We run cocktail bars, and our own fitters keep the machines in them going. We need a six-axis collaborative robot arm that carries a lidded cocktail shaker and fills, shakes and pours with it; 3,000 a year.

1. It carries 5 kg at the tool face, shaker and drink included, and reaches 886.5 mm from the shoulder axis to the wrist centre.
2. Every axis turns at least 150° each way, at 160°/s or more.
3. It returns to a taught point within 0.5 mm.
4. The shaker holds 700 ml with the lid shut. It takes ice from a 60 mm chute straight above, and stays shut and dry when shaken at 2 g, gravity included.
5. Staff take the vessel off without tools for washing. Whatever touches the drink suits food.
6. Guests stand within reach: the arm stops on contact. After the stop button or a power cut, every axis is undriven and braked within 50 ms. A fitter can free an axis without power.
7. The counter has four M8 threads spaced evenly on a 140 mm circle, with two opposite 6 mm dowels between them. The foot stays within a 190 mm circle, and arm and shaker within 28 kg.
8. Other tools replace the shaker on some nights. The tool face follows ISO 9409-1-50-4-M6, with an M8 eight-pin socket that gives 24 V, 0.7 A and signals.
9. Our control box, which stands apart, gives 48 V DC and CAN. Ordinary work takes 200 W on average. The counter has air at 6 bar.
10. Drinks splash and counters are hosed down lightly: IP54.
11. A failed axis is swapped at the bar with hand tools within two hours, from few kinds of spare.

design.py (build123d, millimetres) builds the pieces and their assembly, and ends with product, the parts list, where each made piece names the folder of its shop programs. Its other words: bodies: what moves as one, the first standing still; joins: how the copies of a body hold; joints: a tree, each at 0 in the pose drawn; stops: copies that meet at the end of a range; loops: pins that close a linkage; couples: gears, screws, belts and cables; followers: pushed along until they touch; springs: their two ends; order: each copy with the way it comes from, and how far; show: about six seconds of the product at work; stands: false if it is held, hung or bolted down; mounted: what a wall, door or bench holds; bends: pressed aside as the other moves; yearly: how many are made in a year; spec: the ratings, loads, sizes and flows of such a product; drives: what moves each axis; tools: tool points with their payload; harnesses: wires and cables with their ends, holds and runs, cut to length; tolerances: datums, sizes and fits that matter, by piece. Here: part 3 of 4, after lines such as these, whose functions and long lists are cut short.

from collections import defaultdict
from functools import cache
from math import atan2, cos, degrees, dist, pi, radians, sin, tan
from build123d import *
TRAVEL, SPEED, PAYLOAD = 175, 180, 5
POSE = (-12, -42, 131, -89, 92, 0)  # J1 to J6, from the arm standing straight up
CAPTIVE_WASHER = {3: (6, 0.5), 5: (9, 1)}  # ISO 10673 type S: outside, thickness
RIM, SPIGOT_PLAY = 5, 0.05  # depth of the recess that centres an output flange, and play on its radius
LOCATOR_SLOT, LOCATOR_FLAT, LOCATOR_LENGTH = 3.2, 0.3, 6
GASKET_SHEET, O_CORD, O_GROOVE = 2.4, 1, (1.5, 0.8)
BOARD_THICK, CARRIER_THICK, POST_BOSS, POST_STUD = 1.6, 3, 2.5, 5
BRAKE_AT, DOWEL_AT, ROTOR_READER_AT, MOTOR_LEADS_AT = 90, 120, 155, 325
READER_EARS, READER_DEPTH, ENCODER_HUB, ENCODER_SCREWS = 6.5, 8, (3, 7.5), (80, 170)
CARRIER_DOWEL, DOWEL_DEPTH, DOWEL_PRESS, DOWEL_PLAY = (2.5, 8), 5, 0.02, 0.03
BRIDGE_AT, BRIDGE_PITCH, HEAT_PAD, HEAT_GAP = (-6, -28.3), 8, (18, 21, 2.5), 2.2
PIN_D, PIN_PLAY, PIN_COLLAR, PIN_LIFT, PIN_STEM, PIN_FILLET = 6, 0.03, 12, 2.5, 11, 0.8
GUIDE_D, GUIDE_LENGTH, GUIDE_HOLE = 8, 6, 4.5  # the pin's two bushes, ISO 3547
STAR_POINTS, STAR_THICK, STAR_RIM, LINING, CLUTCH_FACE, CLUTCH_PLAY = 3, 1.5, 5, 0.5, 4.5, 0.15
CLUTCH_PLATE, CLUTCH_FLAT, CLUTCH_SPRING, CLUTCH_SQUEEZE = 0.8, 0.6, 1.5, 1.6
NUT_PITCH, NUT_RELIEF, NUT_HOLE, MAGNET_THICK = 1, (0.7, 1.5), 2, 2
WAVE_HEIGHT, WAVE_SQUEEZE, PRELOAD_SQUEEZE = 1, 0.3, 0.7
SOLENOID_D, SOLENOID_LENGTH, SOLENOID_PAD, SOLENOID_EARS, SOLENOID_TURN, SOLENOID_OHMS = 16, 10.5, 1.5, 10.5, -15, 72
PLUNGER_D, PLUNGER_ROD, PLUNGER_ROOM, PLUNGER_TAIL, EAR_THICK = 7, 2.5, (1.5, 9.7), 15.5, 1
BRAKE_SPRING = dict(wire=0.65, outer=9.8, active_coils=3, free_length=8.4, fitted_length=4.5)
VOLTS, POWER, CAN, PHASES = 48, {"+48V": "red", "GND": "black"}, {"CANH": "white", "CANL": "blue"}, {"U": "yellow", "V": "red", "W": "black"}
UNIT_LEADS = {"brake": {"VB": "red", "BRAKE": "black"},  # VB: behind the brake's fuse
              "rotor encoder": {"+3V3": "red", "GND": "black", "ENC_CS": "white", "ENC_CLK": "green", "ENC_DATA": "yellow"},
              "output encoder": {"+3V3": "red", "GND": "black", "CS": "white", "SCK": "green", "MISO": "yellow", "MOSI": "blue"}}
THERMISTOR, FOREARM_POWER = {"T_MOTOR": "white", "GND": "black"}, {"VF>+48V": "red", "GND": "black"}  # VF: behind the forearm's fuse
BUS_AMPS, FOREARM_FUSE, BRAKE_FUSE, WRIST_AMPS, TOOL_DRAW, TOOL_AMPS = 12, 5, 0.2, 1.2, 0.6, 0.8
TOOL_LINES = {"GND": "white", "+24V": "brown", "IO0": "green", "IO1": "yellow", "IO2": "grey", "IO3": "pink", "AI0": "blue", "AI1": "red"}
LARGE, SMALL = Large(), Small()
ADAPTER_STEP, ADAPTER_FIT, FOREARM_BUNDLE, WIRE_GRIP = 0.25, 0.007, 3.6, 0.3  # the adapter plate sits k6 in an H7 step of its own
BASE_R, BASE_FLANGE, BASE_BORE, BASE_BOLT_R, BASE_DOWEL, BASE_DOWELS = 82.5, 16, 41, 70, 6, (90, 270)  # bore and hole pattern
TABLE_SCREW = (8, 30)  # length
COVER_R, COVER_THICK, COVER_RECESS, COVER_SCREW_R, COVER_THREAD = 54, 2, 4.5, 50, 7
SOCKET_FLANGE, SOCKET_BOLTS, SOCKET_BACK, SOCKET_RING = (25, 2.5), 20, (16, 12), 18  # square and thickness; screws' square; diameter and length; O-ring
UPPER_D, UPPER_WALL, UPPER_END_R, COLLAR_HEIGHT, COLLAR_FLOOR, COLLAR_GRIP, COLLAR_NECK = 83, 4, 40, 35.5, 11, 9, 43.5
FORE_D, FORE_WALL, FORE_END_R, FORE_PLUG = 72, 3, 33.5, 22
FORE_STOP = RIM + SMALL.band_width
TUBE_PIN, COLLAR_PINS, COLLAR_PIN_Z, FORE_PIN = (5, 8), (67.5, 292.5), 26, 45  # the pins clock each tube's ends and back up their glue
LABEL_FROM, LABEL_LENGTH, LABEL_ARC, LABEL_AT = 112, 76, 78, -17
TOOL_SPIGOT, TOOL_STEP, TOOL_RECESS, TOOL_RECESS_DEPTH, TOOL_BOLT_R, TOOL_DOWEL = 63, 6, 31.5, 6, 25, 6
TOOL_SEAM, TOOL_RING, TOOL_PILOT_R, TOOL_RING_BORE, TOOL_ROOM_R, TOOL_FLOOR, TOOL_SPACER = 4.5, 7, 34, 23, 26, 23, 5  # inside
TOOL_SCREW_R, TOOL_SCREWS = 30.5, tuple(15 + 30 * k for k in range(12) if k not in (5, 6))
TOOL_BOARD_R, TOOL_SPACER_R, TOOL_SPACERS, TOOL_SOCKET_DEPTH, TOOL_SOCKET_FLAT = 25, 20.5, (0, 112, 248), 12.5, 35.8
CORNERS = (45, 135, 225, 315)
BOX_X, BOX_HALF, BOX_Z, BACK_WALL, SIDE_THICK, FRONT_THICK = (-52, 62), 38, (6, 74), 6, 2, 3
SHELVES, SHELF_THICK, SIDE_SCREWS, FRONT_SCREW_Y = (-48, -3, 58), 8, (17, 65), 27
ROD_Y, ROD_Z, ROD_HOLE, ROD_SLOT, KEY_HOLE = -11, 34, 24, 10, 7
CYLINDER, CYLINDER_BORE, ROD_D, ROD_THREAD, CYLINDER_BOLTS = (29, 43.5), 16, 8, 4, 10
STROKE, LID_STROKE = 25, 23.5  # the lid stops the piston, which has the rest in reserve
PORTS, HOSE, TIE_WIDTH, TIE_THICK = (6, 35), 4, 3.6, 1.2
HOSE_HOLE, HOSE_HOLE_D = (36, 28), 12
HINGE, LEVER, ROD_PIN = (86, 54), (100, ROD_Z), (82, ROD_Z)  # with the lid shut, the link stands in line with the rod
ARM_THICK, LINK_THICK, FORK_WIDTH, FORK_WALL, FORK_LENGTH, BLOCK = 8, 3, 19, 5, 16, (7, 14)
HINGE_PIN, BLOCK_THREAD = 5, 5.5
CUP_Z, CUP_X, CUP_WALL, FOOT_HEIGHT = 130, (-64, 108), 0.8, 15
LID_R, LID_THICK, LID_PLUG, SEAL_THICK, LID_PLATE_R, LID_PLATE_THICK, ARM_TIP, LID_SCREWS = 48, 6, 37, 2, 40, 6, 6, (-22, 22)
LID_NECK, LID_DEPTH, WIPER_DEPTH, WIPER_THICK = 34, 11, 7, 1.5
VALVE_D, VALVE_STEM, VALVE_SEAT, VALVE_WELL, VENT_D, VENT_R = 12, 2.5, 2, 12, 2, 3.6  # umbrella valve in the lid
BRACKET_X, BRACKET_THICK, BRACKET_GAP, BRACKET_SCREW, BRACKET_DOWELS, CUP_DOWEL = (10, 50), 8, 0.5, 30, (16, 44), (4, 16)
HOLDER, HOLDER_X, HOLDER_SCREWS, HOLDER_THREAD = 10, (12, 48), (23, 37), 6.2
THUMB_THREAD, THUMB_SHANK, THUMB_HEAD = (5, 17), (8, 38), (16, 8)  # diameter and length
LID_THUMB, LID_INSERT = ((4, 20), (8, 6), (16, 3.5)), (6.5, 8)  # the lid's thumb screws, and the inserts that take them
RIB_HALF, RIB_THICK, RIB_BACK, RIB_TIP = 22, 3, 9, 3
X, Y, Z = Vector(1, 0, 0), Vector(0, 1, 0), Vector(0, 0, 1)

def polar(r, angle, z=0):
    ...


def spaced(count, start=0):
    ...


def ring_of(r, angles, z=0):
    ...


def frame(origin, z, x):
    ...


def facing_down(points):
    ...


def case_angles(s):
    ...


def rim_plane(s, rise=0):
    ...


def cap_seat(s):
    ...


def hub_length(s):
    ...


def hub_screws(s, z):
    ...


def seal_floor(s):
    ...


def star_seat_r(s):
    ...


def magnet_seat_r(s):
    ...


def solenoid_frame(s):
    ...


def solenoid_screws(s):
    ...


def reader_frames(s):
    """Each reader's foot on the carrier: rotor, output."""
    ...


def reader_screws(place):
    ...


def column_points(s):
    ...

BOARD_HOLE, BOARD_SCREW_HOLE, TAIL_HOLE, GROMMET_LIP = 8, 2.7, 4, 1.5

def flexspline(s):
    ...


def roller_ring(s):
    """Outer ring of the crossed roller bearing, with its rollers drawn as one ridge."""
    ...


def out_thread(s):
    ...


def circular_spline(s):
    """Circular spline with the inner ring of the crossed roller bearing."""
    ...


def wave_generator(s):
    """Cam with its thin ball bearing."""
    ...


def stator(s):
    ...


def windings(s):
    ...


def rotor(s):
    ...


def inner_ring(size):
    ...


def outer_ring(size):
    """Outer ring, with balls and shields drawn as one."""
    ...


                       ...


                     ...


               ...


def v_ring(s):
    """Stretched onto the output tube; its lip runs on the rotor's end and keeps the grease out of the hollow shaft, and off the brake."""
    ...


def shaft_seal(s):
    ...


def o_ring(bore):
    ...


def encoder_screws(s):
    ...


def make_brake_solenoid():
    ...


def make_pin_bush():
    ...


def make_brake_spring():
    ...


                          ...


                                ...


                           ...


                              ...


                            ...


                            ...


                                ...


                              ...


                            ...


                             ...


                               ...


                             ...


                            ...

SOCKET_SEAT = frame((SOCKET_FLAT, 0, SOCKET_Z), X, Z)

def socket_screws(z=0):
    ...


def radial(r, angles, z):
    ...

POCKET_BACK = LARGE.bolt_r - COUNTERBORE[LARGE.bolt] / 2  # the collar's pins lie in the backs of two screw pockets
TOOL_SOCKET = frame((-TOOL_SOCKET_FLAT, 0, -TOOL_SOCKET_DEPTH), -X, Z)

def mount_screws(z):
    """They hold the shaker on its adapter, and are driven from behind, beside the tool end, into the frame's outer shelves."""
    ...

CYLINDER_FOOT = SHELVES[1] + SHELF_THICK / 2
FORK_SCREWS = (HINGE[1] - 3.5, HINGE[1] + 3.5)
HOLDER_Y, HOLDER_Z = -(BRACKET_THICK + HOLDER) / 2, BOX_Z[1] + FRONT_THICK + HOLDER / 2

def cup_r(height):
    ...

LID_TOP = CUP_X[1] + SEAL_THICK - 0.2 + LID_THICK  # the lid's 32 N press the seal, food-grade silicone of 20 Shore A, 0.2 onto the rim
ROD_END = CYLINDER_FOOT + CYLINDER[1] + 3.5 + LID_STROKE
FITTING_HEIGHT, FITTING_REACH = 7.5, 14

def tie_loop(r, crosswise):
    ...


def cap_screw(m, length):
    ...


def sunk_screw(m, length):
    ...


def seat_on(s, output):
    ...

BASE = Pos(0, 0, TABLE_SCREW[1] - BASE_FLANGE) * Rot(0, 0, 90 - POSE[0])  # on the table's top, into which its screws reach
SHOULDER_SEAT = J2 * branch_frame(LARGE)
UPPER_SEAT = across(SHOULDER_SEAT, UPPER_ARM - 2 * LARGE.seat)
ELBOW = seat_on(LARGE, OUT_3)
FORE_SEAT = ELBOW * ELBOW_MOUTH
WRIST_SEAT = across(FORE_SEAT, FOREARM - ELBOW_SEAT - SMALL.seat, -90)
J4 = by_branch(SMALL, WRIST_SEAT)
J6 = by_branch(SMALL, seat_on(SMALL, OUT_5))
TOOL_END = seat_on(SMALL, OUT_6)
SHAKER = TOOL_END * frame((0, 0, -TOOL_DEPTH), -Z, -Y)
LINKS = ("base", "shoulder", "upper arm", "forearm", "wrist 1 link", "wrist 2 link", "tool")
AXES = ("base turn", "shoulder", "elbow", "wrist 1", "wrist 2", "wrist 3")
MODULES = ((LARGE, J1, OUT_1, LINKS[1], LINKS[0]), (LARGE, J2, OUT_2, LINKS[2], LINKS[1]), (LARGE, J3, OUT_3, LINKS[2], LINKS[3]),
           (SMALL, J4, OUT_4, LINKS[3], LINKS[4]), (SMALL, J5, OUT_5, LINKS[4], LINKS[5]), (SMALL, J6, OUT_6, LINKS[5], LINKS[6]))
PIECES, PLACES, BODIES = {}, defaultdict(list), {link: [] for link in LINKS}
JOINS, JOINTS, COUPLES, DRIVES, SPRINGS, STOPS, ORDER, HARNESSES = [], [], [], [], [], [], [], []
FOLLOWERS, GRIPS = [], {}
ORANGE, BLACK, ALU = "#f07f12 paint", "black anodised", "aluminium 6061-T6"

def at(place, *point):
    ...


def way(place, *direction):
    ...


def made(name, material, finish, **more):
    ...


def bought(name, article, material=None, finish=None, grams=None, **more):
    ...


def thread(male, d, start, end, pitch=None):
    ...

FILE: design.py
def fit(name, body, *places):
    """Places copies of a piece on a body, and gives their names."""
    names = [f"{name}-{len(PLACES[name]) + k + 1}" for k in range(len(places))]
    PLACES[name] += places
    BODIES.setdefault(body, []).extend(names)
    return names


def screws(name, standard, m, length, body, place, seats, finish="blackened steel"):
    bought(name, f"{standard} M{m}x{length}", finish=finish)
    return fit(name, body, *[place * (p if isinstance(p, Location) else Pos(p)) for p in seats])


def put(names, place=None, direction=Z, travel=40, **more):
    return {"put": list(names), **({"from": way(place, *direction), "travel": travel} if place else {}), **more}


def group(name, *steps):
    return {"group": name, "steps": list(steps)}


def join(kind, *pairs):
    JOINS.extend([a[0], b[0], kind] for a, b in pairs)


def ball_bearing(name, number, inner_body, outer_body, place):
    return [fit(bought(f"{name} {ring} ring", f"BEARING {number}"), body, place) for ring, body in (("inner", inner_body), ("outer", outer_body))]

def module(n, s, place, out, fixed, turning):
    """Builds joint module n, and gives the steps that put it together."""
    size, axis, large = s.name, AXES[n - 1], s is LARGE
    spinning, pin_body, plunger_body = f"{axis} rotor", f"{axis} brake pin", f"{axis} plunger"
    level = lambda z: place * Pos(0, 0, z)
    grams = lambda big, small: big if large else small
    front = lambda names, travel=40: put(names, place, -Z, travel)
    rear = lambda names, travel=60: put(names, place, Z, travel)

    body = fit(made(f"{size} housing", "aluminium A380", ORANGE), fixed, place)
    motor = f"frameless torque motor {2 * s.stator_r:g} x {s.stack[1] - s.stack[0]}, bore {2 * s.rotor_r:g}, {s.motor_torque} N m, 48 V, {SPEED * s.ratio // 6} rpm"
    stack = fit(bought(f"{size} motor stator", motor, "laminated silicon steel", "steel", grams(250, 69)), fixed, place)
    coils = fit(bought(f"{size} motor windings", motor, "copper, potted", "copper", grams(195, 55)), fixed, place)
    magnets = fit(bought(f"{size} motor rotor", motor, "steel ring with neodymium magnets", "nickel", grams(170, 42)), spinning, place)
    nut_thread = lambda male: [thread(male, s.nut_thread, (0, 0, s.shaft_end), (0, 0, s.nut), NUT_PITCH)]
    shaft = fit(made(f"{size} rotor shaft", "alloy steel 42CrMo4", "bright steel", threads=nut_thread(True)), spinning, place)
    front_in, front_out = ball_bearing(f"{size} rotor bearing", s.bearing_name, spinning, fixed, level(s.front_bearing))
    rear_in, rear_out = ball_bearing(f"{size} rotor bearing", s.bearing_name, spinning, fixed, level(s.wall[0]))
    plate = fit(made(f"{size} adapter plate", ALU, "aluminium"), fixed, place)
    seal = fit(bought(f"{size} shaft seal", f"rotary shaft seal {s.bearing[0]} x {s.seal[0]} x {s.seal[1]}, nbr", "rubber NBR", "black rubber", grams(3, 1)), fixed, level(seal_floor(s)))
    preload = fit(bought(f"{size} bearing wave washer", f"wave spring washer for bearing {s.bearing_name}, {WAVE_HEIGHT + PRELOAD_SQUEEZE} high when free, {s.preload[2]} N fitted", "spring steel", "blackened steel", grams(0.8, 0.3), flexible=True),
                  fixed, level(s.front_bearing - WAVE_HEIGHT))
    sunk = O_GROOVE[1] - O_CORD / 2
    case_ring = fit(bought(f"{size} adapter O-ring", f"ORING {s.o_rings[1]}x{O_CORD}"), fixed, level(s.hat + sunk))
    reducer = f"strain wave reducer, high-torque hat unit with crossed roller bearing, size {s.size}, {s.ratio} to 1"
    tapped = [thread(False, s.screw, p, (p[0], p[1], s.spline + out_thread(s))) for p in ring_of(s.out_r, spaced(s.out_count), s.spline)]
    flex = fit(bought(f"{size} flexspline", reducer, "alloy steel", "bright steel", grams(125, 42)), fixed, place)
    rollers = fit(bought(f"{size} crossed roller bearing", reducer, "bearing steel", "grey steel", grams(470, 160)), fixed, place)
    spline = fit(bought(f"{size} circular spline", reducer, "ductile iron", "blackened steel", grams(560, 165), threads=tapped), turning, out)
    cam = fit(bought(f"{size} wave generator", reducer, "bearing steel", "bright steel", grams(165, 33)), spinning, place)
    case_screws = screws(f"{size} reducer screw, thread lock", "ISO4762", s.screw, s.case_length, fixed, place, facing_down(ring_of(s.case_r, case_angles(s), s.outer_ring)))

    face = seat_on(s, out)
    output = fit(made(f"{size} output flange", "aluminium 7075-T6", BLACK), turning, out)
    out_ring = fit(bought(f"{size} flange O-ring", f"ORING {s.o_rings[0]}x{O_CORD}"), turning, out * Pos(0, 0, s.spline - sunk))
    centre = fit(made(f"{size} tube hub", ALU, "aluminium"), turning, face)
    tube = fit(made(f"{size} output tube", "stainless steel 304", "stainless steel"), turning, face)
    bush = fit(made(f"{'Elbow' if axis == 'elbow' else size} wire bush", "silicone", "white rubber"), turning, face)
    ring = fit(made(f"{size} slide ring", "acetal (POM)", "black plastic"), turning, face * Pos(0, 0, RIM))
    lip = fit(bought(f"{size} V-ring", f"V-ring seal, form A, for {s.tail[0]} mm shaft, nbr", "rubber NBR", "black rubber", grams(0.6, 0.4)), turning, face * Pos(0, 0, hub_length(s)))
    centre_screws = screws("Hub screw, thread lock", "ISO10642", 2, 6, turning, face, facing_down(hub_screws(s, 0)), "stainless steel")
    out_screws = screws(f"{size} flange screw, thread lock", "ISO4762", s.screw, s.out_length, turning, face, facing_down(ring_of(s.out_r, spaced(s.out_count), s.screw + 0.5)))

    brake = place * Pos(polar(s.pin_r, BRAKE_AT))
    collar = s.wall[1] + BRAKE_SPRING["fitted_length"]
    seat = fit(made(f"{size} brake hub", "steel C45", "blackened steel"), spinning, place)
    wheel = fit(made(f"{size} brake star", "steel C45", "blackened steel"), f"{axis} brake star", level(s.star))
    linings = fit(bought(f"{size} friction lining", f"friction washer {2 * (star_seat_r(s) + CLUTCH_PLAY):g} x {2 * (star_seat_r(s) + CLUTCH_FACE):g} x {LINING} for torque limiters, dry, friction 0.35",
                         "phenolic laminate", "#5a4a38 plastic", grams(0.4, 0.3)), spinning, level(s.star - LINING), level(s.star + STAR_THICK))
    presser = fit(made(f"{size} clutch plate", "steel DC01", "blackened steel"), spinning, level(s.clutch_plate))
    clutch = fit(bought(f"{size} brake wave washer", f"wave spring washer, gap type, for {2 * star_seat_r(s):g} mm shaft, {CLUTCH_SPRING + CLUTCH_SQUEEZE:g} high when free, {s.clutch[2]} N fitted",
                        "spring steel", "blackened steel", grams(1.5, 0.5), flexible=True),
                 spinning, level(s.clutch_plate + CLUTCH_PLATE))
    nut = fit(made(f"{size} clutch nut", "free-cutting steel 11SMnPb30", "blackened steel", threads=nut_thread(False)), spinning, place)
    guides = fit(bought("Brake pin bush", f"wrapped composite bush {PIN_D} x {GUIDE_D} x {GUIDE_LENGTH}", "steel, bronze and PTFE", "zinc steel", 1),
                 fixed, brake * Pos(0, 0, s.wall[0]), brake * Pos(0, 0, s.deck + SOLENOID_PAD - GUIDE_LENGTH))
    spring = fit(made("Brake spring", "spring steel", "steel"), fixed, brake * Pos(0, 0, s.wall[1]))
    pin = fit(made(f"{size} brake pin", "alloy steel 42CrMo4", "bright steel"), pin_body, brake * Pos(0, 0, collar - s.pin_foot))
    solenoid = f"flat push solenoid {SOLENOID_D} x {SOLENOID_LENGTH} with through rod, {SOLENOID_OHMS} ohm, stroke {PIN_LIFT}: 2.3 N at full stroke on 48 V for 0.1 s, holds on 12 V, 2 W"
    coil = fit(bought("Brake solenoid", solenoid, "zinc steel", "zinc steel", 12), fixed, place * solenoid_frame(s))
    plunger = fit(bought("Brake plunger", solenoid, "nickel-plated steel", "steel", 2.2), plunger_body, place * solenoid_frame(s))
    coil_screws = screws("Solenoid screw, thread lock", "ISO4762", 2, 5, fixed, level(EAR_THICK), solenoid_screws(s), "stainless steel")
    rotor_ring = fit(bought(f"{size} rotor encoder ring", f"magnetic encoder ring {2 * s.rotor_ring_r:g}, bore {2 * magnet_seat_r(s):g}, absolute 16 bit", "mild steel S235", "dark grey steel", grams(11, 8)),
                     spinning, level(s.shaft_end - MAGNET_THICK))
    deck = fit(made(f"{size} carrier", "aluminium A380", "aluminium"), fixed, place)
    clock = fit(bought("Carrier dowel", "ISO2338 {}x{}".format(*CARRIER_DOWEL)), fixed, place * Pos(polar(s.leg_r, DOWEL_AT, s.leg_seat - DOWEL_DEPTH)))
    pads = fit(bought("Thermal pad", "thermal putty pad {} x {} x {}, 6 W/mK, insulating, tacky on one side".format(*HEAT_PAD), "silicone", "grey rubber", 3),
               fixed, place * Pos(*BRIDGE_AT, s.board - HEAT_GAP)) if large else []
    tail_in, tail_out = ball_bearing(f"{size} tail bearing", s.tail_name, turning, fixed, level(s.deck - CARRIER_THICK))
    joint_ring = fit(bought(f"{size} output encoder ring", f"magnetic encoder ring {2 * s.output_ring_r:g} on a set screw hub, bore {s.tail[0]}, absolute 18 bit", "mild steel S235", "dark grey steel", grams(17, 10),
                            threads=[thread(False, 2, at(p), at(p, 0, 0, -ENCODER_HUB[0])) for p in encoder_screws(s)]), turning, level(s.encoder))
    ring_screws = screws("Encoder set screw, thread lock", "ISO4026", 2, ENCODER_HUB[0], turning, level(s.encoder), encoder_screws(s))
    readers = [name for kind, what, foot in zip(("Rotor", "Output"), ("absolute SSI", "absolute SPI"), reader_frames(s))
               for name in fit(bought(f"{kind} encoder reader", f"magnetic encoder reader, {what}, 3.3 V", "potted plastic", "black plastic", 2), fixed, place * foot)]
    reader_bolts = screws("Reader screw, thread lock", "ISO4762", 2, 5, fixed, level(2), [p for foot in reader_frames(s) for p in reader_screws(foot)], "stainless steel")
    posts = fit(bought(f"{size} cap post", f"male-female hexagon standoff M{s.post} x {s.post_length} + {POST_STUD}, nylon patch", "brass", "nickel", grams(9, 5),
                       threads=[thread(True, s.post, (0, 0, 0), (0, 0, -POST_STUD)), thread(False, s.post, (0, 0, s.post_length), (0, 0, s.post_length - 3 * s.post))]),
                fixed, *[place * Rot(0, 0, a) * Pos(s.post_r, 0, s.deck) * Rot(0, 0, 30) for a in s.post_angles])
    drive = fit(made(f"{size} drive board", "FR4", "green"), fixed, level(s.board))
    board_screws = screws("Board screw, thread lock", "ISO4762", 2.5, 6, fixed, level(BOARD_THICK), column_points(s), "stainless steel")
    bore = int(FOREARM_BUNDLE if axis == "elbow" else s.bundle)
    grip = fit(bought(f"Board grommet {bore}", f"rubber grommet for an {BOARD_HOLE} mm hole, {BOARD_HOLE} x {bore}, {BOARD_THICK} mm panel", "rubber EPDM", "black rubber", 0.3), fixed, level(s.board))
    GRIPS[n] = grip[0], bush[0], deck[0]

    # Retaining compound; the clutch nut has thread lock. The front bearing's outer ring and the tail bearing's inner ring float.
    # The V-ring is stretched on, and the soft bush and the grommet are pushed in by hand; they stand as pressed
    join("glue", (stack, body), (magnets, shaft), (tube, centre), (rotor_ring, nut), (rear_out, body), (tail_out, deck), *(([pad], deck) for pad in pads))
    join("press", (front_in, shaft), (rear_in, shaft), (seal, plate), (plate, body), (cam, shaft), (seat, shaft), (lip, tube), (bush, centre), (grip, drive),
         (guides[:1], body), (guides[1:], deck), (clock, body))
    along = way(place, 0, 0, (1, -1, -1, 1, -1, 1)[n - 1])
    # The range is the controller's, which narrows it where the arm would meet itself: the wrist reaches J1 with the elbow folded
    # beyond about 165 degrees, and the shaker's box reaches J4 and the forearm near the ends of wrist 2
    JOINTS.append({"name": axis, "type": "hinge", "on": LINKS[n - 1], "moves": LINKS[n], "at": at(place), "axis": along, "range": [-TRAVEL - POSE[n - 1], TRAVEL - POSE[n - 1]]})
    JOINTS.append({"name": spinning, "type": "hinge", "on": fixed, "moves": spinning, "at": at(place), "axis": along})
    # drawn released; the solenoid holds the pin there only while it has power, and without it the spring lifts the collar into the star
    JOINTS.append({"name": f"{axis} brake", "type": "slide", "on": fixed, "moves": pin_body, "at": at(brake, 0, 0, s.star), "axis": way(place, *Z), "range": [0, PIN_LIFT]})
    JOINTS.append({"name": f"{axis} solenoid", "type": "slide", "on": fixed, "moves": plunger_body, "at": at(place * solenoid_frame(s), 0, 0, 5), "axis": way(place, *Z), "range": [0, PIN_LIFT],
                   "holds_by": plunger + coil})
    FOLLOWERS.append({"joint": f"{axis} brake", "between": pin + plunger, "toward": 1})
    # the star turns with the rotor by friction, and slips when the pin catches it at speed
    JOINTS.append({"name": f"{axis} slip clutch", "type": "hinge", "on": spinning, "moves": f"{axis} brake star", "at": at(level(s.star + STAR_THICK / 2)), "axis": along, "holds_by": linings[1:] + wheel})
    STOPS.extend({"joint": f"{axis} solenoid", "at": end, "between": plunger + coil} for end in (0, PIN_LIFT))
    SPRINGS.append({"copy": spring[0], "from": [fixed, at(brake, 0, 0, s.wall[1])], "to": [pin_body, at(brake, 0, 0, collar)]})
    COUPLES.append({"follows": spinning, "drive": axis, "ratio": s.ratio if fixed == LINKS[n - 1] else -s.ratio, "between": cam + spline, "unit": True})
    DRIVES.append({"joint": axis, "by": stack + magnets, "rated": s.torque, "peak": s.peak, "speed": SPEED, "brake": True})
    # The brake hub is pressed on while the shaft's front end can stand on the anvil, and the wave generator while its rear end can: no ball takes the force.
    # The reducer has play in the housing, and centres itself on the slowly turning wave generator while its screws are tightened.
    return [put(body), rear(guides[:1]), rear(clock), front(stack + coils, 90),
            group(f"J{n} rotor", put(shaft), rear(magnets), rear(rear_in + rear_out), front(front_in + front_out, 50)), front([f"@J{n} rotor"], 110), rear(seat),
            group(f"J{n} adapter", put(plate), rear(seal), rear(preload), front(case_ring)), front([f"@J{n} adapter"], 60),
            front(flex + rollers + spline + cam, 60), front(case_screws, 60),
            group(f"J{n} output", put(output), group(f"J{n} tube", put(centre), rear(tube), front(bush)), front([f"@J{n} tube"], 140), front(centre_screws), rear(lip, 130), rear(out_ring, 130)),
            front([f"@J{n} output"], 130), front(out_screws),
            rear(spring), rear(pin), rear(linings[:1]), rear(wheel), rear(linings[1:]), rear(presser), rear(clutch),
            group(f"J{n} nut", put(nut), rear(rotor_ring)), rear([f"@J{n} nut"]),
            group(f"J{n} carrier", put(deck), front(tail_in + tail_out), rear(guides[1:])), rear([f"@J{n} carrier"]),
            rear(screws(f"{size} carrier screw, thread lock", "ISO4762" if large else "ISO7380", 3, s.leg_screw, fixed, place, ring_of(s.leg_r, s.legs, s.deck))),
            rear(joint_ring), *(put([name], place, polar(1, a), 6) for name, a in zip(ring_screws, ENCODER_SCREWS)),
            rear(coil + plunger), rear(coil_screws), rear(readers), rear(reader_bolts), rear(posts + pads),
            group(f"J{n} board", put(drive), rear(grip)), rear([f"@J{n} board"]), rear(board_screws), front(ring)]


def standing_screws(s, seat, body):
    """The coupling screws, started in their face before the flange comes. Their washers keep the slots' edges under 230 MPa (M5 on 7075) and 160 MPa (M3 on 6061)."""
    washer, thick = CAPTIVE_WASHER[s.bolt]
    name = bought(f"{s.name} coupling screw, thread lock", f"hexagon screw M{s.bolt} x {s.bolt_length}, 8.8, with captive hardened washer {washer} x {thick}, ISO 10644",
                  "alloy steel", "blackened steel", 3.6 if s is LARGE else 1, threads=[thread(True, s.bolt, (0, 0, 0), (0, 0, thick - s.bolt_length))])
    return put(fit(name, body, *[seat * Pos(p) for p in ring_of(s.bolt_r, s.bolt_angles, s.plate)]), seat)


def locating_screw(s, seat, body):
    return put(screws("Locating screw, thread lock", "ISO4762", 3, LOCATOR_LENGTH, body, seat, [frame((s.branch_r - LOCATOR_FLAT, 0, RIM / 2), X, Z)]), seat, X, 10)


def couple(name, s, seat, body, flange_comes):
    """Heads through the keyholes, a twist, and the locating screw; then a thin open torque spanner tightens the heads through the side gap, with the ring slid back."""
    sign = 1 if flange_comes else -1
    return [put([f"@{name}"], seat, Z * sign, 40, turn={"at": at(seat), "axis": way(seat, *Z), "angle": -sign * s.twist}), locating_screw(s, seat, body)]


def collar_screws(seat):
    """Each half of them is brought in from its side of the tube."""
    return [put(screws("Collar screw, thread lock", "ISO4762", LARGE.bolt, 16, LINKS[2], seat, [p for p in ring_of(LARGE.bolt_r, LARGE.bolt_angles, COLLAR_GRIP) if p[1] * side > 0]),
                path=[way(seat, 0, 0, 45), way(seat, 0, 120 * side, 0)]) for side in (1, -1)]


def close_gap(name, place, body, under):
    band = fit(made(f"{name} band", "rubber NBR", "black rubber"), body, place)
    join("press", (band, [under]))
    return [put(band, in_place="opened")]


def close_cap(s, place, body):
    seal = fit(made(f"{s.name} cap gasket", "foam", "black rubber"), body, place * Location(rim_plane(s)))
    cover = fit(made(f"{s.name} cap", "PC-ABS", "#1c1c1e plastic"), body, place)
    return [put(names, place, Z, 60) for names in (seal, cover, screws(f"{s.name} cap screw, nylon patch", "ISO4762", s.post, 2 * s.post + 2, body, place, ring_of(s.post_r, s.post_angles, cap_seat(s))))]


STEPS = [module(n + 1, *row) for n, row in enumerate(MODULES)]
SEATS = [seat_on(s, out) for s, _, out, _, _ in MODULES]

base = fit(made("Base", ALU, BLACK), LINKS[0], BASE)
BASE_SOCKET = BASE * SOCKET_SEAT
base_socket = fit(bought("Base socket", f"circular connector, 2 power and 2 signal pins with screw terminals, screen and earth on its shell, panel, square flange {SOCKET_FLANGE[0]}, 63 V, 20 A",
                         "nickel-plated brass", "nickel", 34), LINKS[0], BASE_SOCKET)
socket_ring = fit(bought("Socket O-ring", f"ORING {SOCKET_RING}x{O_CORD}"), LINKS[0], BASE_SOCKET * Pos(0, 0, O_GROOVE[1] - O_CORD / 2))
socket_bolts = screws("Socket screw, thread lock", "ISO4762", 3, 8, LINKS[0], BASE_SOCKET, socket_screws(SOCKET_FLANGE[1]), "stainless steel")
base_ring = fit(bought("Base O-ring", f"ORING {LARGE.o_rings[1]}x{O_CORD}"), LINKS[0], BASE * Pos(0, 0, COVER_RECESS + O_GROOVE[1] - O_CORD / 2))
COVER = BASE * Pos(0, 0, COVER_RECESS - COVER_THICK)
base_cover = fit(made("Base cover", "aluminium 5052-H32", BLACK), LINKS[0], COVER)
cover_screws = screws("Cover screw, thread lock", "ISO7380", 3, 8, LINKS[0], COVER, facing_down(ring_of(COVER_SCREW_R, CORNERS)), "stainless steel")
table_screws = screws("Table screw", "ISO4762", *TABLE_SCREW, LINKS[0], BASE, ring_of(BASE_BOLT_R, CORNERS, BASE_FLANGE), "stainless steel")
collars = fit(made("Collar", ALU, BLACK), LINKS[2], SHOULDER_SEAT, UPPER_SEAT)
upper_tube = fit(made("Upper tube", ALU, ORANGE), LINKS[2], SHOULDER_SEAT * Pos(0, 0, COLLAR_FLOOR))
label = fit(bought("Label", "self-adhesive polyester label, blank", "PET", "#c9ced6 plastic", 1), LINKS[2], SHOULDER_SEAT * Pos(0, 0, LABEL_FROM) * Rot(0, 0, 180 + LABEL_AT - LABEL_ARC / 2))
elbow = fit(made("Elbow", "aluminium A356", ORANGE), LINKS[3], ELBOW)
fore_ends = fit(made("Forearm end", ALU, BLACK), LINKS[3], FORE_SEAT, WRIST_SEAT)
fore_tube = fit(made("Forearm tube", ALU, ORANGE), LINKS[3], FORE_SEAT * Pos(0, 0, FORE_STOP))
PIN_PLACES = ([seat * p * Rot(180, 0, 0) for seat in (SHOULDER_SEAT, UPPER_SEAT) for p in radial(POCKET_BACK, COLLAR_PINS, COLLAR_PIN_Z)],
              [seat * p * Rot(180, 0, 0) for seat in (FORE_SEAT, WRIST_SEAT) for p in radial(FORE_D / 2 - 0.1, [FORE_PIN], FORE_STOP + FORE_PLUG / 2)])
collar_pins = fit(bought("Collar pin", "ISO2338 {}x{}".format(*TUBE_PIN), finish="blackened steel"), LINKS[2], *PIN_PLACES[0])
fore_pins = fit(bought("Forearm pin", "ISO2338 {}x{}".format(*TUBE_PIN), finish=ORANGE), LINKS[3], *PIN_PLACES[1])  # flush, and touched in with the tube's paint
pin_steps = [[put([pin], place, -Z, 20) for pin, place in zip(*pair)] for pair in zip((collar_pins, fore_pins), PIN_PLACES)]
join("press", *(([pin], [collars[k // len(COLLAR_PINS)]]) for k, pin in enumerate(collar_pins)), *(([pin], [end]) for pin, end in zip(fore_pins, fore_ends)))
join("glue", *((upper_tube, [c]) for c in collars), *((fore_tube, [e]) for e in fore_ends), (label, upper_tube))

TOOL = LINKS[6]
tool_flange = fit(made("Tool flange", ALU, BLACK), TOOL, TOOL_END)
tool_ring = fit(made("Tool ring", ALU, BLACK), TOOL, TOOL_END)
tool_socket = fit(bought("Tool socket", "circular connector M8 A, 8 pins, panel, front mount, 30 V, 1.5 A", "nickel-plated brass", "nickel", 5,
                         threads=[thread(True, 8, (0, 0, 0), (0, 0, -7), 1), thread(True, 8, (0, 0, 2), (0, 0, 9), 1)]), TOOL, TOOL_END * TOOL_SOCKET)
socket_cap = fit(bought("Socket cap", "knurled dust cap for M8 connectors", "aluminium", "aluminium", 2, threads=[thread(False, 8, (0, 0, 2), (0, 0, 10), 1)]), TOOL, TOOL_END * TOOL_SOCKET)
tool_spacers = fit(bought("Tool board spacer", f"male-female hexagon standoff M2 x {TOOL_SPACER} + 3", "brass", "brass", 0.4,
                          threads=[thread(True, 2, (0, 0, 0), (0, 0, -3)), thread(False, 2, (0, 0, TOOL_SPACER), (0, 0, 0.5))]),
                   TOOL, *[TOOL_END * Pos(p) for p in ring_of(TOOL_SPACER_R, TOOL_SPACERS, -TOOL_FLOOR)])
TOOL_BOARD = TOOL_END * Pos(0, 0, TOOL_SPACER - TOOL_FLOOR)
tool_board = fit(made("Tool board", "FR4", "green"), TOOL, TOOL_BOARD)
tool_steps = [put(tool_flange), put(tool_spacers, TOOL_END), put(tool_board, TOOL_END),
              put(screws("Tool board screw, thread lock", "ISO4762", 2, 5, TOOL, TOOL_BOARD, ring_of(TOOL_SPACER_R, TOOL_SPACERS, BOARD_THICK), "stainless steel"), TOOL_END),
              put(tool_socket, TOOL_END, -X), put(socket_cap, TOOL_END, -X), put(tool_ring, TOOL_END),
              put(screws("Tool ring screw, thread lock", "ISO10642", 2.5, 12, TOOL, TOOL_END, ring_of(TOOL_SCREW_R, TOOL_SCREWS, -0.2), "stainless steel"), TOOL_END),
              standing_screws(SMALL, TOOL_END, TOOL)]


def upright(x, y, z):
    """On the shaker, with the piece's z pointing up and its y toward the window."""
    return SHAKER * frame((x, y, z), X, Z)


def sideways(y, x=0, z=0):
    """On the shaker, for a flat piece drawn in (x, z), whose thickness runs toward the window."""
    return SHAKER * frame((x, y, z), -Y, X)


STEEL, BRIGHT = "stainless steel 304", "stainless steel"
LINK_Y = -ARM_THICK / 2 - 0.25
adapter_plate = fit(made("Shaker adapter", ALU, BLACK), TOOL, SHAKER)
shaker_dowel = fit(bought("Shaker dowel", f"ISO2338 {TOOL_DOWEL}x16"), TOOL, SHAKER * Pos(TOOL_BOLT_R, 0, -5))
frame_dowel = fit(bought("Frame dowel", f"ISO2338 {TOOL_DOWEL}x12"), TOOL, SHAKER * Pos(-TOOL_BOLT_R, 0, 0.5))
shaker_frame = fit(made("Shaker frame", "aluminium 6063-T6", "aluminium"), TOOL, SHAKER)
side_plates = fit(made("Side plate", "aluminium 5052-H32", "aluminium"), TOOL, sideways(-BOX_HALF), sideways(BOX_HALF + SIDE_THICK))
front_plate = fit(made("Front plate", STEEL, BRIGHT), TOOL, SHAKER * Pos(0, 0, BOX_Z[1]))
cup = fit(made("Cup", STEEL, "polished stainless steel"), TOOL, upright(CUP_X[0], 0, CUP_Z))
cup_foot = fit(made("Cup foot", STEEL, "polished stainless steel"), TOOL, upright(CUP_X[0], 0, CUP_Z))
bracket = fit(made("Cup bracket", STEEL, BRIGHT), TOOL, sideways(BRACKET_THICK / 2))
holder = fit(made("Cup holder", STEEL, BRIGHT, threads=[thread(False, THUMB_THREAD[0], (BRACKET_SCREW, HOLDER / 2, 0), (BRACKET_SCREW, -HOLDER / 2, 0))]),
             TOOL, SHAKER * Pos(0, HOLDER_Y, HOLDER_Z))
cup_dowels = fit(bought("Cup dowel", "ISO2338 {}x{}".format(*CUP_DOWEL), finish=BRIGHT), TOOL, *[sideways(BRACKET_THICK / 2 - 1, x, HOLDER_Z) for x in BRACKET_DOWELS])
thumb_screw = fit(made("Thumb screw", "stainless steel 303", BRIGHT, threads=[thread(True, THUMB_THREAD[0], (0, 0, 2 - BRACKET_THICK), (0, 0, -THUMB_THREAD[1]))]),
                  TOOL, SHAKER * frame((BRACKET_SCREW, BRACKET_THICK / 2, HOLDER_Z), Y, X))
RIB_LEVELS = (BRACKET_X[0] - RIB_THICK, BRACKET_X[1])
rib_seats = [cup_r(x + RIB_THICK - CUP_X[0]) for x in RIB_LEVELS]
ribs = fit(made("Cup rib", STEEL, BRIGHT), TOOL, *[upright(x, 0, CUP_Z + rib_seats[1] - r) for x, r in zip(RIB_LEVELS, rib_seats)])
fork = fit(made("Hinge fork", "aluminium 6063-T6", "aluminium"), TOOL, upright(BOX_X[1], 0, HINGE[1]))
hinge_pin = fit(bought("Hinge pin", f"hinge pin {HINGE_PIN} x {FORK_WIDTH + 1}, one end knurled", "stainless steel", BRIGHT, 3), TOOL, sideways(10, *HINGE))
CYLINDER_AT = upright(CYLINDER_FOOT, ROD_Y, ROD_Z)
air_cylinder = f"compact air cylinder {CYLINDER_BORE} x {STROKE}, double acting, with a stud M{ROD_THREAD} locked in its rod, 121 N at 6 bar"
cylinder = fit(bought("Air cylinder", air_cylinder, "aluminium", "dark grey anodised", 70,
                      threads=[thread(False, 5, (0, CYLINDER[0] / 2, z), (0, CYLINDER[0] / 2 - 4.5, z)) for z in PORTS]), TOOL, CYLINDER_AT)
piston = fit(bought("Piston rod", air_cylinder, "stainless steel", BRIGHT, 20, threads=[thread(True, ROD_THREAD, (0, 0, ROD_END - CYLINDER_FOOT), (0, 0, ROD_END - CYLINDER_FOOT + 4.5))]), "lid rod", CYLINDER_AT)
FITTINGS = [CYLINDER_AT * frame((0, CYLINDER[0] / 2, z), Y, X) for z in PORTS]
fittings = fit(bought("Air fitting", "push-in elbow with exhaust throttle M5, 4 mm tube, miniature", "PBT and brass", "#6f86a0 plastic", 3, threads=[thread(True, 5, (0, 0, 0), (0, 0, -3.5))]), TOOL, *FITTINGS)
GROMMET = SHAKER * Pos(*HOSE_HOLE, BOX_Z[0])
grommet = fit(bought("Hose grommet", f"rubber grommet, bore {2 * HOSE}, for hole {HOSE_HOLE_D} x {BACK_WALL}", "rubber NBR", "black rubber", 1), TOOL, GROMMET)
rod_block = fit(made("Rod block", ALU, "aluminium"), "lid rod", upright(ROD_END, ROD_Y, ROD_Z))
link_slant = degrees(atan2(LEVER[1] - ROD_PIN[1], LEVER[0] - ROD_PIN[0]))
lid_link = fit(made("Lid link", STEEL, BRIGHT), "lid link", sideways(LINK_Y, (LEVER[0] + ROD_PIN[0]) / 2, (LEVER[1] + ROD_PIN[1]) / 2) * Rot(0, 0, link_slant))
bought("Link screw, thread lock", "shoulder screw 4 x 3.5, M3, low head, hardened and ground", "alloy steel", "nickel", 1, threads=[thread(True, 3, (0, 0, 0), (0, 0, -5))])
rod_screw = fit("Link screw, thread lock", "lid rod", sideways(ROD_Y + BLOCK[0] / 2, *ROD_PIN) * Rot(180, 0, 0))
lever_screw = fit("Link screw, thread lock", "lid", sideways(-ARM_THICK / 2, *LEVER))
lid_arm = fit(made("Lid arm", ALU, "dark grey anodised"), "lid", sideways(ARM_THICK / 2))
lid = fit(made("Lid", "acetal (POM)", "#d9d9d4 plastic"), "lid", upright(LID_TOP - LID_THICK, 0, CUP_Z))
lid_seal = fit(made("Lid seal", "silicone", "white rubber"), "lid", upright(LID_TOP - LID_THICK, 0, CUP_Z))
lid_wiper = fit(made("Lid wiper", "silicone", "white rubber"), "lid", upright(LID_TOP - LID_THICK - WIPER_DEPTH, 0, CUP_Z))
lid_valve = fit(bought("Lid valve", f"umbrella valve {VALVE_D} for a {VALVE_STEM} mm hole in a {VALVE_SEAT} mm seat, opens at 0.5 kPa, food-grade silicone", "silicone", "white rubber", 0.2),
                "lid", upright(LID_TOP - LID_THICK - LID_DEPTH, 0, CUP_Z))
LID_PLATE = upright(LID_TOP + ARM_TIP, 0, CUP_Z)
lid_plate = fit(made("Lid plate", ALU, "aluminium"), "lid", LID_PLATE)
lid_inserts = fit(bought("Lid insert", "self-cutting threaded insert M{} x {}, outside {} x 0.75".format(LID_THUMB[0][0], LID_INSERT[1], LID_INSERT[0]), "stainless steel 303", BRIGHT, 1.3,
                         threads=[thread(True, LID_INSERT[0], (0, 0, 0), (0, 0, -LID_INSERT[1]), 0.75), thread(False, LID_THUMB[0][0], (0, 0, 0), (0, 0, -LID_INSERT[1]))]),
                  "lid", *[LID_PLATE * Pos(x, 0, -ARM_TIP - 0.2) for x in LID_SCREWS])  # 0.2 under the lid's top, so that the screws clamp the lid itself
lid_thumb_screws = fit(bought("Lid thumb screw", "knurled thumb screw M{} x {}, high head".format(*LID_THUMB[0]), "stainless steel", BRIGHT, 10,
                              threads=[thread(True, LID_THUMB[0][0], (0, 0, 0), (0, 0, -LID_THUMB[0][1]))]),
                       "lid", *[LID_PLATE * Pos(x, 0, LID_PLATE_THICK) for x in LID_SCREWS])
join("weld", (cup, cup_foot), (cup, bracket), *(([rib], other) for rib in ribs for other in (cup, bracket)))
join("press", (hinge_pin, fork), (grommet, shaker_frame), (lid_valve, lid), (lid_seal, lid), (lid_wiper, lid))  # grommet and valve are buttoned in, seal and wiper stretched on
join("press", *(([pin], holder) for pin in cup_dowels), (shaker_dowel, adapter_plate), (frame_dowel, adapter_plate))
JOINTS += [{"name": "lid cylinder", "type": "slide", "on": TOOL, "moves": "lid rod", "at": at(CYLINDER_AT), "axis": way(SHAKER, *-X), "range": [0, LID_STROKE]},
           {"name": "lid link", "type": "hinge", "on": "lid rod", "moves": "lid link", "at": at(sideways(LINK_Y - 1.5, *ROD_PIN)), "axis": way(SHAKER, *Y)},
           {"name": "lid", "type": "hinge", "on": TOOL, "moves": "lid", "at": at(sideways(0, *HINGE)), "axis": way(SHAKER, *Y)}]
STOPS.append({"joint": "lid cylinder", "at": 0, "between": lid_seal + cup})
DRIVES.append({"joint": "lid cylinder", "by": cylinder + piston, "rated": 90, "peak": 121, "speed": 100})
plate_screws = lambda place, seats: screws("Plate screw, thread lock", "ISO7380", 3, 6, TOOL, place, seats, BRIGHT)
side_seats = lambda k: [frame((x, k * (BOX_HALF + SIDE_THICK), z), Y * k, X) for x in SHELVES for z in SIDE_SCREWS]
shaker_steps = [
    put(shaker_frame), put(grommet, SHAKER, -Z),
    put(cylinder + piston, SHAKER, -Y, 60), put(fittings, SHAKER, -Y),
    put(screws("Cylinder screw, thread lock", "ISO4762", 3, 45, TOOL, CYLINDER_AT, [(k * CYLINDER_BOLTS, -k * CYLINDER_BOLTS, CYLINDER[1] - 3.5) for k in (-1, 1)], BRIGHT), SHAKER, X, 80),
    group("link", put(rod_block), put(lid_link, SHAKER, Y), put(rod_screw, SHAKER, Y)), put(["@link"], SHAKER, X),  # the piston rod is screwed into the block
    put(fork, SHAKER, X), put(screws("Fork screw, thread lock", "ISO4762", 3, 12, TOOL, SHAKER, [frame((BOX_X[1] + FORK_WALL, 0, z), X, Z) for z in FORK_SCREWS], BRIGHT), SHAKER, X),
    group("front", put(holder), put(cup_dowels, SHAKER, Y), put(front_plate, SHAKER, -Z),
          put(screws("Holder screw, thread lock", "ISO4762", 4, 8, TOOL, SHAKER, facing_down([(x, HOLDER_Y, BOX_Z[1]) for x in HOLDER_SCREWS]), BRIGHT), SHAKER, -Z)),
    put(["@front"], SHAKER),
    put(screws("Front screw, thread lock", "ISO7380", 3, 8, TOOL, SHAKER, [(x, k * FRONT_SCREW_Y, BOX_Z[1] + FRONT_THICK) for x in SHELVES[::2] for k in (-1, 1)], BRIGHT), SHAKER),
    *(step for k, name in zip((-1, 1), side_plates) for step in (put([name], SHAKER, Y * k), put(plate_screws(SHAKER, side_seats(k)), SHAKER, Y * k))),
    group("cup", put(cup), put(cup_foot, SHAKER, -X), put(bracket, SHAKER, -Z), put(ribs, SHAKER, -Z)), put(["@cup"], SHAKER, Y, 90), put(thumb_screw, SHAKER, Y),
    group("lid", put(lid), put(lid_inserts, SHAKER, X), put(lid_valve, SHAKER, -X), put(lid_seal, in_place="opened"), put(lid_wiper, in_place="opened"), put(lid_arm, SHAKER, X), put(lid_plate, SHAKER, X),
          put(lid_thumb_screws, SHAKER, X)),
    put(["@lid"], SHAKER, X), put(hinge_pin, SHAKER, Y), put(lever_screw, SHAKER, -Y)]

ORDER += [put(base), standing_screws(LARGE, SEATS[0], LINKS[0]),
          group("J1", *STEPS[0], standing_screws(LARGE, SEATS[1], LINKS[1])), *couple("J1", LARGE, SEATS[0], LINKS[0], True),
          group("base socket", put(base_socket), put(socket_ring, BASE_SOCKET, -Z)), put(["@base socket"], BASE_SOCKET), put(socket_bolts, BASE_SOCKET),
          *(put(names, BASE, -Z) for names in (base_ring, base_cover, cover_screws)),
          *(put([name], path=[[0, 0, 32], way(BASE, *polar(80, a))]) for name, a in zip(table_screws, CORNERS)),
          group("J2", *STEPS[1]), *couple("J2", LARGE, SEATS[1], LINKS[1], True),
          group("upper arm", put(upper_tube), put(collars[:1], SHOULDER_SEAT, -Z), put(collars[1:], UPPER_SEAT, -Z), put(label, SHOULDER_SEAT, polar(1, 180 + LABEL_AT)), *pin_steps[0]),
          put(["@upper arm"], SHOULDER_SEAT), locating_screw(LARGE, SHOULDER_SEAT, LINKS[2]), *collar_screws(SHOULDER_SEAT),
          group("J3", *STEPS[2]), put(["@J3"], UPPER_SEAT, -Z), locating_screw(LARGE, UPPER_SEAT, LINKS[2]), *collar_screws(UPPER_SEAT),
          group("elbow", put(elbow), standing_screws(LARGE, ELBOW, LINKS[3]), standing_screws(SMALL, FORE_SEAT, LINKS[3])), *couple("elbow", LARGE, ELBOW, LINKS[3], False),
          group("forearm", put(fore_tube), put(fore_ends[:1], FORE_SEAT, -Z), put(fore_ends[1:], WRIST_SEAT, -Z), *pin_steps[1]), *couple("forearm", SMALL, FORE_SEAT, LINKS[3], True),
          group("J4", *STEPS[3], standing_screws(SMALL, WRIST_SEAT, LINKS[3])), *couple("J4", SMALL, WRIST_SEAT, LINKS[3], False),
          group("J5", *STEPS[4], standing_screws(SMALL, SEATS[3], LINKS[4])), *couple("J5", SMALL, SEATS[3], LINKS[4], False),
          group("J6", *STEPS[5], standing_screws(SMALL, SEATS[4], LINKS[5])), *couple("J6", SMALL, SEATS[4], LINKS[5], False),
          group("tool end", *tool_steps), *couple("tool end", SMALL, TOOL_END, TOOL, False)]
for k, ((s, place, _, fixed, turning), seat) in enumerate(zip(MODULES, SEATS)):
    ORDER += close_gap(s.name, seat * Pos(0, 0, RIM + s.ring_width), turning, f"{s.name} output flange-{k % 3 + 1}") + close_cap(s, place, fixed)
for seat, end in zip((FORE_SEAT, WRIST_SEAT), fore_ends):
    ORDER += close_gap("Forearm", seat * Pos(0, 0, RIM), LINKS[3], end)
ORDER += [group("shaker adapter", put(adapter_plate), put(shaker_dowel + frame_dowel, SHAKER)), put(["@shaker adapter"], SHAKER),
          put(screws("Shaker screw, thread lock", "ISO7380", 6, 12, TOOL, SHAKER, ring_of(TOOL_BOLT_R, CORNERS, BOX_Z[0]), BRIGHT), SHAKER),
          group("shaker", *shaker_steps), put(["@shaker"], SHAKER),
          put(screws("Mounting screw, nylon patch", "ISO4762", 4, 14, TOOL, SHAKER, facing_down(mount_screws(0)), BRIGHT), SHAKER, -Z, 20)]

# ================================================================ wiring
# 48 V comes from the control box to the base socket: 4 A in the mean, 12 A lasting, behind the box's slow 12 A fuse, and 20 A for seconds.
# 48 V and CAN pass from board to board on four wires, through each hollow shaft (harnesses "Base", "Shoulder" ... "Tool"): AWG16 as far as the elbow,
# whose board feeds the thinner wires of forearm and wrist from its terminal J10, behind a 5 A fuse.
# Each drive board makes 12 V, 1 A (gate drivers) and 3.3 V, 0.3 A (controller, encoders). Its fused three-phase bridge feeds the motor at socket J5.
# Its switch gives the brake at socket J6 the full 48 V for 0.1 s, then a quarter of it by pulses (0.08 A rms), behind a time-lag fuse of 0.2 A,
# which a chafed lead or a switch that sticks (0.67 A) opens. Sockets J7, J8 and J9 take the rotor's encoder, which is absolute and so commutates
# from power-up, the output's encoder and the winding's thermistor, each on the unit's own leads.
# The box's braking resistor serves ordinary slowing only. The stop button must drop its safety relay, which cuts the 48 V and shorts the CAN pair at once: the buyer has still to confirm this. On each board
# a timer, which only traffic on that pair keeps running, feeds the gate drivers and closes a second switch in the brake's circuit. Within 30 ms
# the bridges are dead and every brake pin springs in, whatever the controllers do and whatever a motor feeds back.
# The tool board makes 24 V, 0.8 A for the tool socket, and ends the CAN bus. The lid's cylinder gets its air from a valve outside the arm, which the stop button vents.
def socket(n, name):
    s, place = MODULES[n - 1][:2]
    end = {"board": f"{s.name} drive board-{(n - 1) % 3 + 1}", "ref": f"J{list(s.sockets).index(name) + 1}"}
    if name.endswith(("power", "motor")):  # screw terminals, which take ferrules
        return end | {"out": way(place, *polar(1 if name in ("edge power", "motor") else -1, s.sockets[name][1]))}
    return end | ({"fitted_in_place": True, "keyed": "either CAN socket will do"} if "CAN" in name else {})


def hold(place, *point, along=Z, **more):
    return {"at": at(place, *point), "along": way(place, *along), **more}


def twisted(*run):
    return {"via": list(run), "cover": "twisted"}


def by_centre(n, side, power="centre power"):
    """From a board's inner sockets through its grommet, and down the hollow shaft to the bush in the flange: ends, holds, runs, and the way on.
    The joint's twist stays between these two grips."""
    s, place, out = MODULES[n - 1][:3]
    holds = {side: hold(place, 0, 0, s.board + BOARD_THICK / 2, by=GRIPS[n][0]), f"{side} bush": hold(out, 0, 0, s.face + 5, by=GRIPS[n][1])}
    runs = [[f"{side} power", s.free[power], at(place, *polar(5, s.sockets[power][1], s.board + 9)), side], [side, s.free["shaft"], f"{side} bush"],
            twisted(f"{side} CAN", s.free["centre CAN"], at(place, *polar(s.sockets["centre CAN"][0] / 2, 141, s.board + 14.5)), side)]
    return {f"{side} power": socket(n, power), f"{side} CAN": socket(n, "centre CAN")}, holds, runs, [f"{side} bush"]


def by_edge(n, side, after):
    """From a board's outer sockets past its edge to a tie on the carrier, and down beside the motor to the opening in the branch.
    This tail is fed in as the coupling closes, and is then tied and connected."""
    s, place = MODULES[n - 1][:2]
    r = s.wire_r
    runs = [[f"{side} power", s.free["edge power"], at(place, r + 1, 0, s.board - 1), side],
            twisted(f"{side} CAN", s.free["edge CAN"], at(place, r - 3, 6, s.board + 14), at(place, r + 1, 3, s.board), side)]
    return ({f"{side} {kind}": socket(n, f"edge {kind}") | {"after": after} for kind in ("power", "CAN")}, {side: hold(place, r, 0, s.deck + 3, tie=GRIPS[n][2], after=after)},
            runs, [side, at(place, r + 0.5, 0, 11), at(place, s.seat - 3, 0, 0.5)])


def at_base(side):
    """With a bight of slack, so that the terminals are screwed tight outside the base."""
    end = {"on": base_socket[0], "by": "ferrule", "at": at(BASE_SOCKET, 0, 0, -SOCKET_BACK[1]), "out": way(BASE_SOCKET, *-Z),
           "pins": {str(k + 1): at(BASE_SOCKET, *polar(4, 90 * k, -SOCKET_BACK[1])) for k in range(4)}}
    return {side: end}, {}, [], [side, *(at(BASE, *p) for p in ((18, 14, 24), (-6, 26, 18), (-22, 10, 17), (-8, -2, 25)))]


def at_tool():
    """With a turn of slack, so that the tool end is plugged in before it is coupled."""
    ends = {f"b {kind}": {"board": tool_board[0], "ref": f"J{k + 1}", "fitted_in_place": True} for k, kind in enumerate(("power", "CAN"))}
    return ends, {}, [[name, 60, *(at(TOOL_END, x, y * side, z) for x, y, z in ((-3, -4, -10), (-11, 3, -6), (-6, 10, -6), (-1, 3, -11))), "a bush"] for name, side in zip(ends, (1, -1))], []


def arm_harness(name, after, first, second, gauge, amps, length=0, between=(), power=POWER):
    ends, holds, trunk = first[0] | second[0], first[1] | second[1], [first[3][0], length, *first[3][1:], *between, *second[3][::-1]]
    trunk = [{"via": trunk, "cover": "braid"} if length > 200 else trunk] if length else []
    pin = lambda side, kind, k: f"{side}.{k + 1 + 2 * (kind == 'CAN')}" if side in ends else f"{side} {kind}.{k + 1}"
    # the CAN pair stays twisted where it lies in one bundle with the power wires; there it stands as two plain wires
    wires = [[net, pin("a", kind, k), pin("b", kind, k), f"{size} {colour}", load] for kind, nets, size, load in (("power", power, gauge, amps), ("CAN", CAN, "AWG26 PTFE", 0.05))
             for k, (net, colour) in enumerate(nets.items())]
    return {"name": name, "after": after, "ends": ends, "holds": holds, "runs": first[2] + second[2] + trunk, "wires": wires}


def leads(name, unit, mouth, plug, nets, gauge, amps, pitch, length, points, sleeved=False):
    """The wires that a bought unit comes with; mouth: z is the way out, x the row."""
    end = {"on": unit, "by": "lead", "at": at(mouth), "out": way(mouth, *Z), "row": way(mouth, *X), "pitch": pitch}
    run = ["unit", length, *points, "board"]
    return {"name": name, "after": plug["board"], "ends": {"unit": end, "board": plug}, "runs": [{"via": run, "cover": "sleeve"} if sleeved else run],
            "wires": [[net, f"unit.{k + 1}", f"board.{k + 1}", f"{gauge} {colour}", amps] for k, (net, colour) in enumerate(nets.items())]}


def module_leads(n):
    s, place = MODULES[n - 1][:2]
    spot = lambda r, angle, z: at(place, *polar(r, angle, z))
    rim = s.board_r + (3 if s is LARGE else 1.7)
    round_edge = lambda r, angle: [spot(rim - 1.5, angle, s.deck + 5), spot(rim, angle, s.board), spot(rim, angle, s.board + 9), spot((rim + r) / 2, angle, s.board + 12.5)]
    mouths = {"brake": ("Brake solenoid", frame((-SOLENOID_D / 2, s.pin_r, s.deck + 7), -X, Y), VOLTS / 4 / SOLENOID_OHMS),
              **{f"{kind.lower()} encoder": (f"{kind} encoder reader", foot * frame((READER_DEPTH, 0, 3), X, Y), 0.05) for kind, foot in zip(("Rotor", "Output"), reader_frames(s))}}
    coil = place * Rot(0, 0, MOTOR_LEADS_AT) * frame((s.stator_r - 2.8, 0, s.stack[1] + s.winding), Z, Y)
    motor = leads(f"J{n} motor", f"{s.name} motor windings-{(n - 1) % 3 + 1}", coil, socket(n, "motor"), PHASES, s.motor_wire, s.motor_amps, 1.2, 0, [])
    motor["ends"]["sensor"] = socket(n, "thermistor")
    motor["holds"] = {"fork": hold(place, *polar(s.board_r - (4 if s is LARGE else 2), MOTOR_LEADS_AT, s.deck + 3))}
    motor["runs"] = [["unit", s.free["motor"], "fork", s.free["phases"], spot(rim, MOTOR_LEADS_AT, s.board), "board"],
                     ["fork", s.free["thermistor"], spot(s.board_r - 2, MOTOR_LEADS_AT - 5, s.board + 1), spot(s.board_r - 9, 312, s.board + 12.5), "sensor"]]
    motor["wires"] += [[net, f"unit.{k + 4}", f"sensor.{k + 1}", f"AWG30 PTFE {colour}", 0.01] for k, (net, colour) in enumerate(THERMISTOR.items())]
    return [motor, *(leads(f"J{n} {unit}", f"{piece}-{n}", place * mouth, socket(n, unit), UNIT_LEADS[unit], "AWG30 PTFE", round(amps, 2), 0.8, s.free[unit], round_edge(*s.sockets[unit]), unit == "brake")
                     for unit, (piece, mouth, amps) in mouths.items())]


def with_module(n):
    """The wires through a hollow shaft are laid when its module is built, and stay in it."""
    return f"@J{n} board"


HARNESSES += [harness | {"after": with_module(n)} for n in range(1, 7) for harness in module_leads(n)]
HARNESSES += [arm_harness("Base", with_module(1), at_base("a"), by_centre(1, "b"), "AWG16 silicone", BUS_AMPS, 130),
              arm_harness("Shoulder", with_module(2), by_edge(1, "a", "@J2"), by_centre(2, "b"), "AWG16 silicone", BUS_AMPS, 56),
              arm_harness("Upper arm", "@upper arm", by_edge(2, "a", "@upper arm"), by_edge(3, "b", "@J3"), "AWG16 silicone", BUS_AMPS, 394),
              arm_harness("Forearm", with_module(3), by_centre(3, "a", "forearm power"), by_edge(4, "b", "@J4"), "AWG20 silicone", round(3 * WRIST_AMPS + TOOL_DRAW, 1), 416,
                          [at(ELBOW, 10, 0, -28), at(FORE_SEAT)], FOREARM_POWER),
              arm_harness("Wrist 1", with_module(4), by_centre(4, "a"), by_edge(5, "b", "@J5"), "AWG22 silicone", SMALL.passed_amps, 43),
              arm_harness("Wrist 2", with_module(5), by_centre(5, "a"), by_edge(6, "b", "@J6"), "AWG22 silicone", round(WRIST_AMPS + TOOL_DRAW, 1), 43),
              arm_harness("Tool", "@J6", by_centre(6, "a"), at_tool(), "AWG22 silicone", TOOL_DRAW),
              leads("Tool socket", tool_socket[0], TOOL_END * TOOL_SOCKET * frame((0, 0, -7), -Z, Y), {"board": tool_board[0], "ref": "J3", "fitted_in_place": True}, TOOL_LINES, "AWG30 PTFE", TOOL_AMPS, 0.7, 14, [])
              | {"after": tool_socket[0]}]


def tied(name, on, body, place, r, angle, z, crosswise=False):
    """Puts a tie round the arm, and gives the hold that it makes."""
    place = place * Pos(0, 0, z) * Rot(0, 0, angle)
    tie = fit(bought(f"{name} hose tie", f"double-loop cable tie {TIE_WIDTH} x {round(2 * pi * r + 70, -1):g}, swivel head", "PA6", "black plastic", 1.5, flexible=True), body, place)
    join("tie", (tie, [on]))
    ORDER.append(put(tie, in_place="tied"))
    return hold(place * tie_loop(r, crosswise), by=tie[0])


# These leave by its back and are tied to J6, so that the wrist can't trap them
# They go on from the upper arm to a valve outside the arm; here they end open
HARNESSES.append({
    "name": "Air", "after": "@link",
    "ends": {**{port: {"on": name, "by": "fitting", "at": at(place, FITTING_REACH, 0, FITTING_HEIGHT), "out": way(place, *X)} for port, name, place in zip(("shut", "open"), fittings, FITTINGS)},
             "valve": {"by": "open", "body": LINKS[2], "at": at(SHOULDER_SEAT, *polar(72, 270, -15)), "out": way(SHOULDER_SEAT, *polar(-0.5, 270, 0.85))}},
    "holds": {"box": hold(GROMMET, 0, 0, BACK_WALL / 2, by=grommet[0]),
              "tool": tied("Wrist", "Small housing-3", LINKS[5], J6, SMALL.r, 90, SMALL.front + 2.4, True),
              "wrist": tied("Wrist", "Small housing-1", LINKS[3], J4, SMALL.r, 65, SMALL.front + 2.4, True),
              "forearm": tied("Forearm", fore_tube[0], LINKS[3], FORE_SEAT, FORE_D / 2, 150, 12),
              "upper": tied("Upper", upper_tube[0], LINKS[2], UPPER_SEAT, UPPER_D / 2, 125, 65),
              "lower": tied("Upper", upper_tube[0], LINKS[2], SHOULDER_SEAT, UPPER_D / 2, 270, COLLAR_HEIGHT + 8)},
    "runs": [["shut", 125, at(SHAKER, 12, -15, 66), at(SHAKER, 26, 20, 55), "box"], ["open", 118, at(SHAKER, 35, -15, 65), at(SHAKER, 36, 20, 54), "box"],
             ["box", 260, *(at(SHAKER, *p) for p in ((40, 50, -20), (48, 100, -25), (52, 110, -60), (42, 62, -62))), "tool"],
             ["tool", 535, *(at(J4, *p) for p in ((-60, 26, -155), (-45, -43, -150), (-14, -103, -128), (25, -125, -90), (54, -90, -55), (52, -25, -46), (44, 14, -44))), "wrist"],
             ["wrist", 330, at(J4, -6, 44, -24), at(FORE_SEAT, -43, -4, 230), at(FORE_SEAT, -41, 14, 150), "forearm"],
             ["forearm", 400, *(at(FORE_SEAT, *p) for p in ((-24, 65, -23), (20, 104, -38), (68, 68, -6))), at(UPPER_SEAT, -85, 8, 42), "upper"],
             ["upper", 177, "lower", 66, "valve"]],
    "cables": [{"kind": "black PU hose 4x2.5", "d": HOSE, "from": port, "to": "valve"} for port in ("shut", "open")]})


def copies(name, piece):
    return [place * piece for place in PLACES[name]]


if __name__ == "__main__":
    assembly = Compound(children=[
        *copies("Large housing", make_large_housing()),  # Large housing
        *copies("Large motor stator", stator(LARGE)),  # Large motor stator
        *copies("Large motor windings", windings(LARGE)),  # Large motor windings
        *copies("Large motor rotor", rotor(LARGE)),  # Large motor rotor
        *copies("Large rotor shaft", make_large_rotor_shaft()),  # Large rotor shaft
        *copies("Large rotor bearing inner ring", inner_ring(LARGE.bearing)),  # Large rotor bearing inner ring
        *copies("Large rotor bearing outer ring", outer_ring(LARGE.bearing)),  # Large rotor bearing outer ring
        *copies("Large adapter plate", make_large_adapter_plate()),  # Large adapter plate
        *copies("Large shaft seal", shaft_seal(LARGE)),  # Large shaft seal
        *copies("Large bearing wave washer", bearing_washer(LARGE)),  # Large bearing wave washer
        *copies("Large adapter O-ring", o_ring(LARGE.o_rings[1])),  # Large adapter O-ring
        *copies("Large flexspline", flexspline(LARGE)),  # Large flexspline
        *copies("Large crossed roller bearing", roller_ring(LARGE)),  # Large crossed roller bearing
        *copies("Large circular spline", circular_spline(LARGE)),  # Large circular spline
        *copies("Large wave generator", wave_generator(LARGE)),  # Large wave generator
        *copies("Large reducer screw, thread lock", cap_screw(4, 35)),  # Large reducer screw, thread lock
        *copies("Large output flange", make_large_output_flange()),  # Large output flange
        *copies("Large flange O-ring", o_ring(LARGE.o_rings[0])),  # Large flange O-ring
        *copies("Large tube hub", make_large_tube_hub()),  # Large tube hub
        *copies("Large output tube", make_large_output_tube()),  # Large output tube
        *copies("Large wire bush", make_large_wire_bush()),  # Large wire bush
        *copies("Elbow wire bush", make_elbow_wire_bush()),  # Elbow wire bush
        *copies("Large V-ring", v_ring(LARGE)),  # Large V-ring
        *copies("Hub screw, thread lock", sunk_screw(2, 6)),  # Hub screw, thread lock
        *copies("Large flange screw, thread lock", cap_screw(4, 20)),  # Large flange screw, thread lock
        *copies("Large brake hub", make_large_brake_hub()),  # Large brake hub
        *copies("Large brake star", make_large_brake_star()),  # Large brake star
        *copies("Large brake wave washer", brake_washer(LARGE)),  # Large brake wave washer
        *copies("Large friction lining", lining(LARGE)),  # Large friction lining
        *copies("Large clutch plate", make_large_clutch_plate()),  # Large clutch plate
        *copies("Large clutch nut", make_large_clutch_nut()),  # Large clutch nut
        *copies("Large brake pin", make_large_brake_pin()),  # Large brake pin
        *copies("Brake spring", make_brake_spring()),  # Brake spring
        *copies("Brake pin bush", make_pin_bush()),  # Brake pin bush
        *copies("Brake solenoid", make_brake_solenoid()),  # Brake solenoid
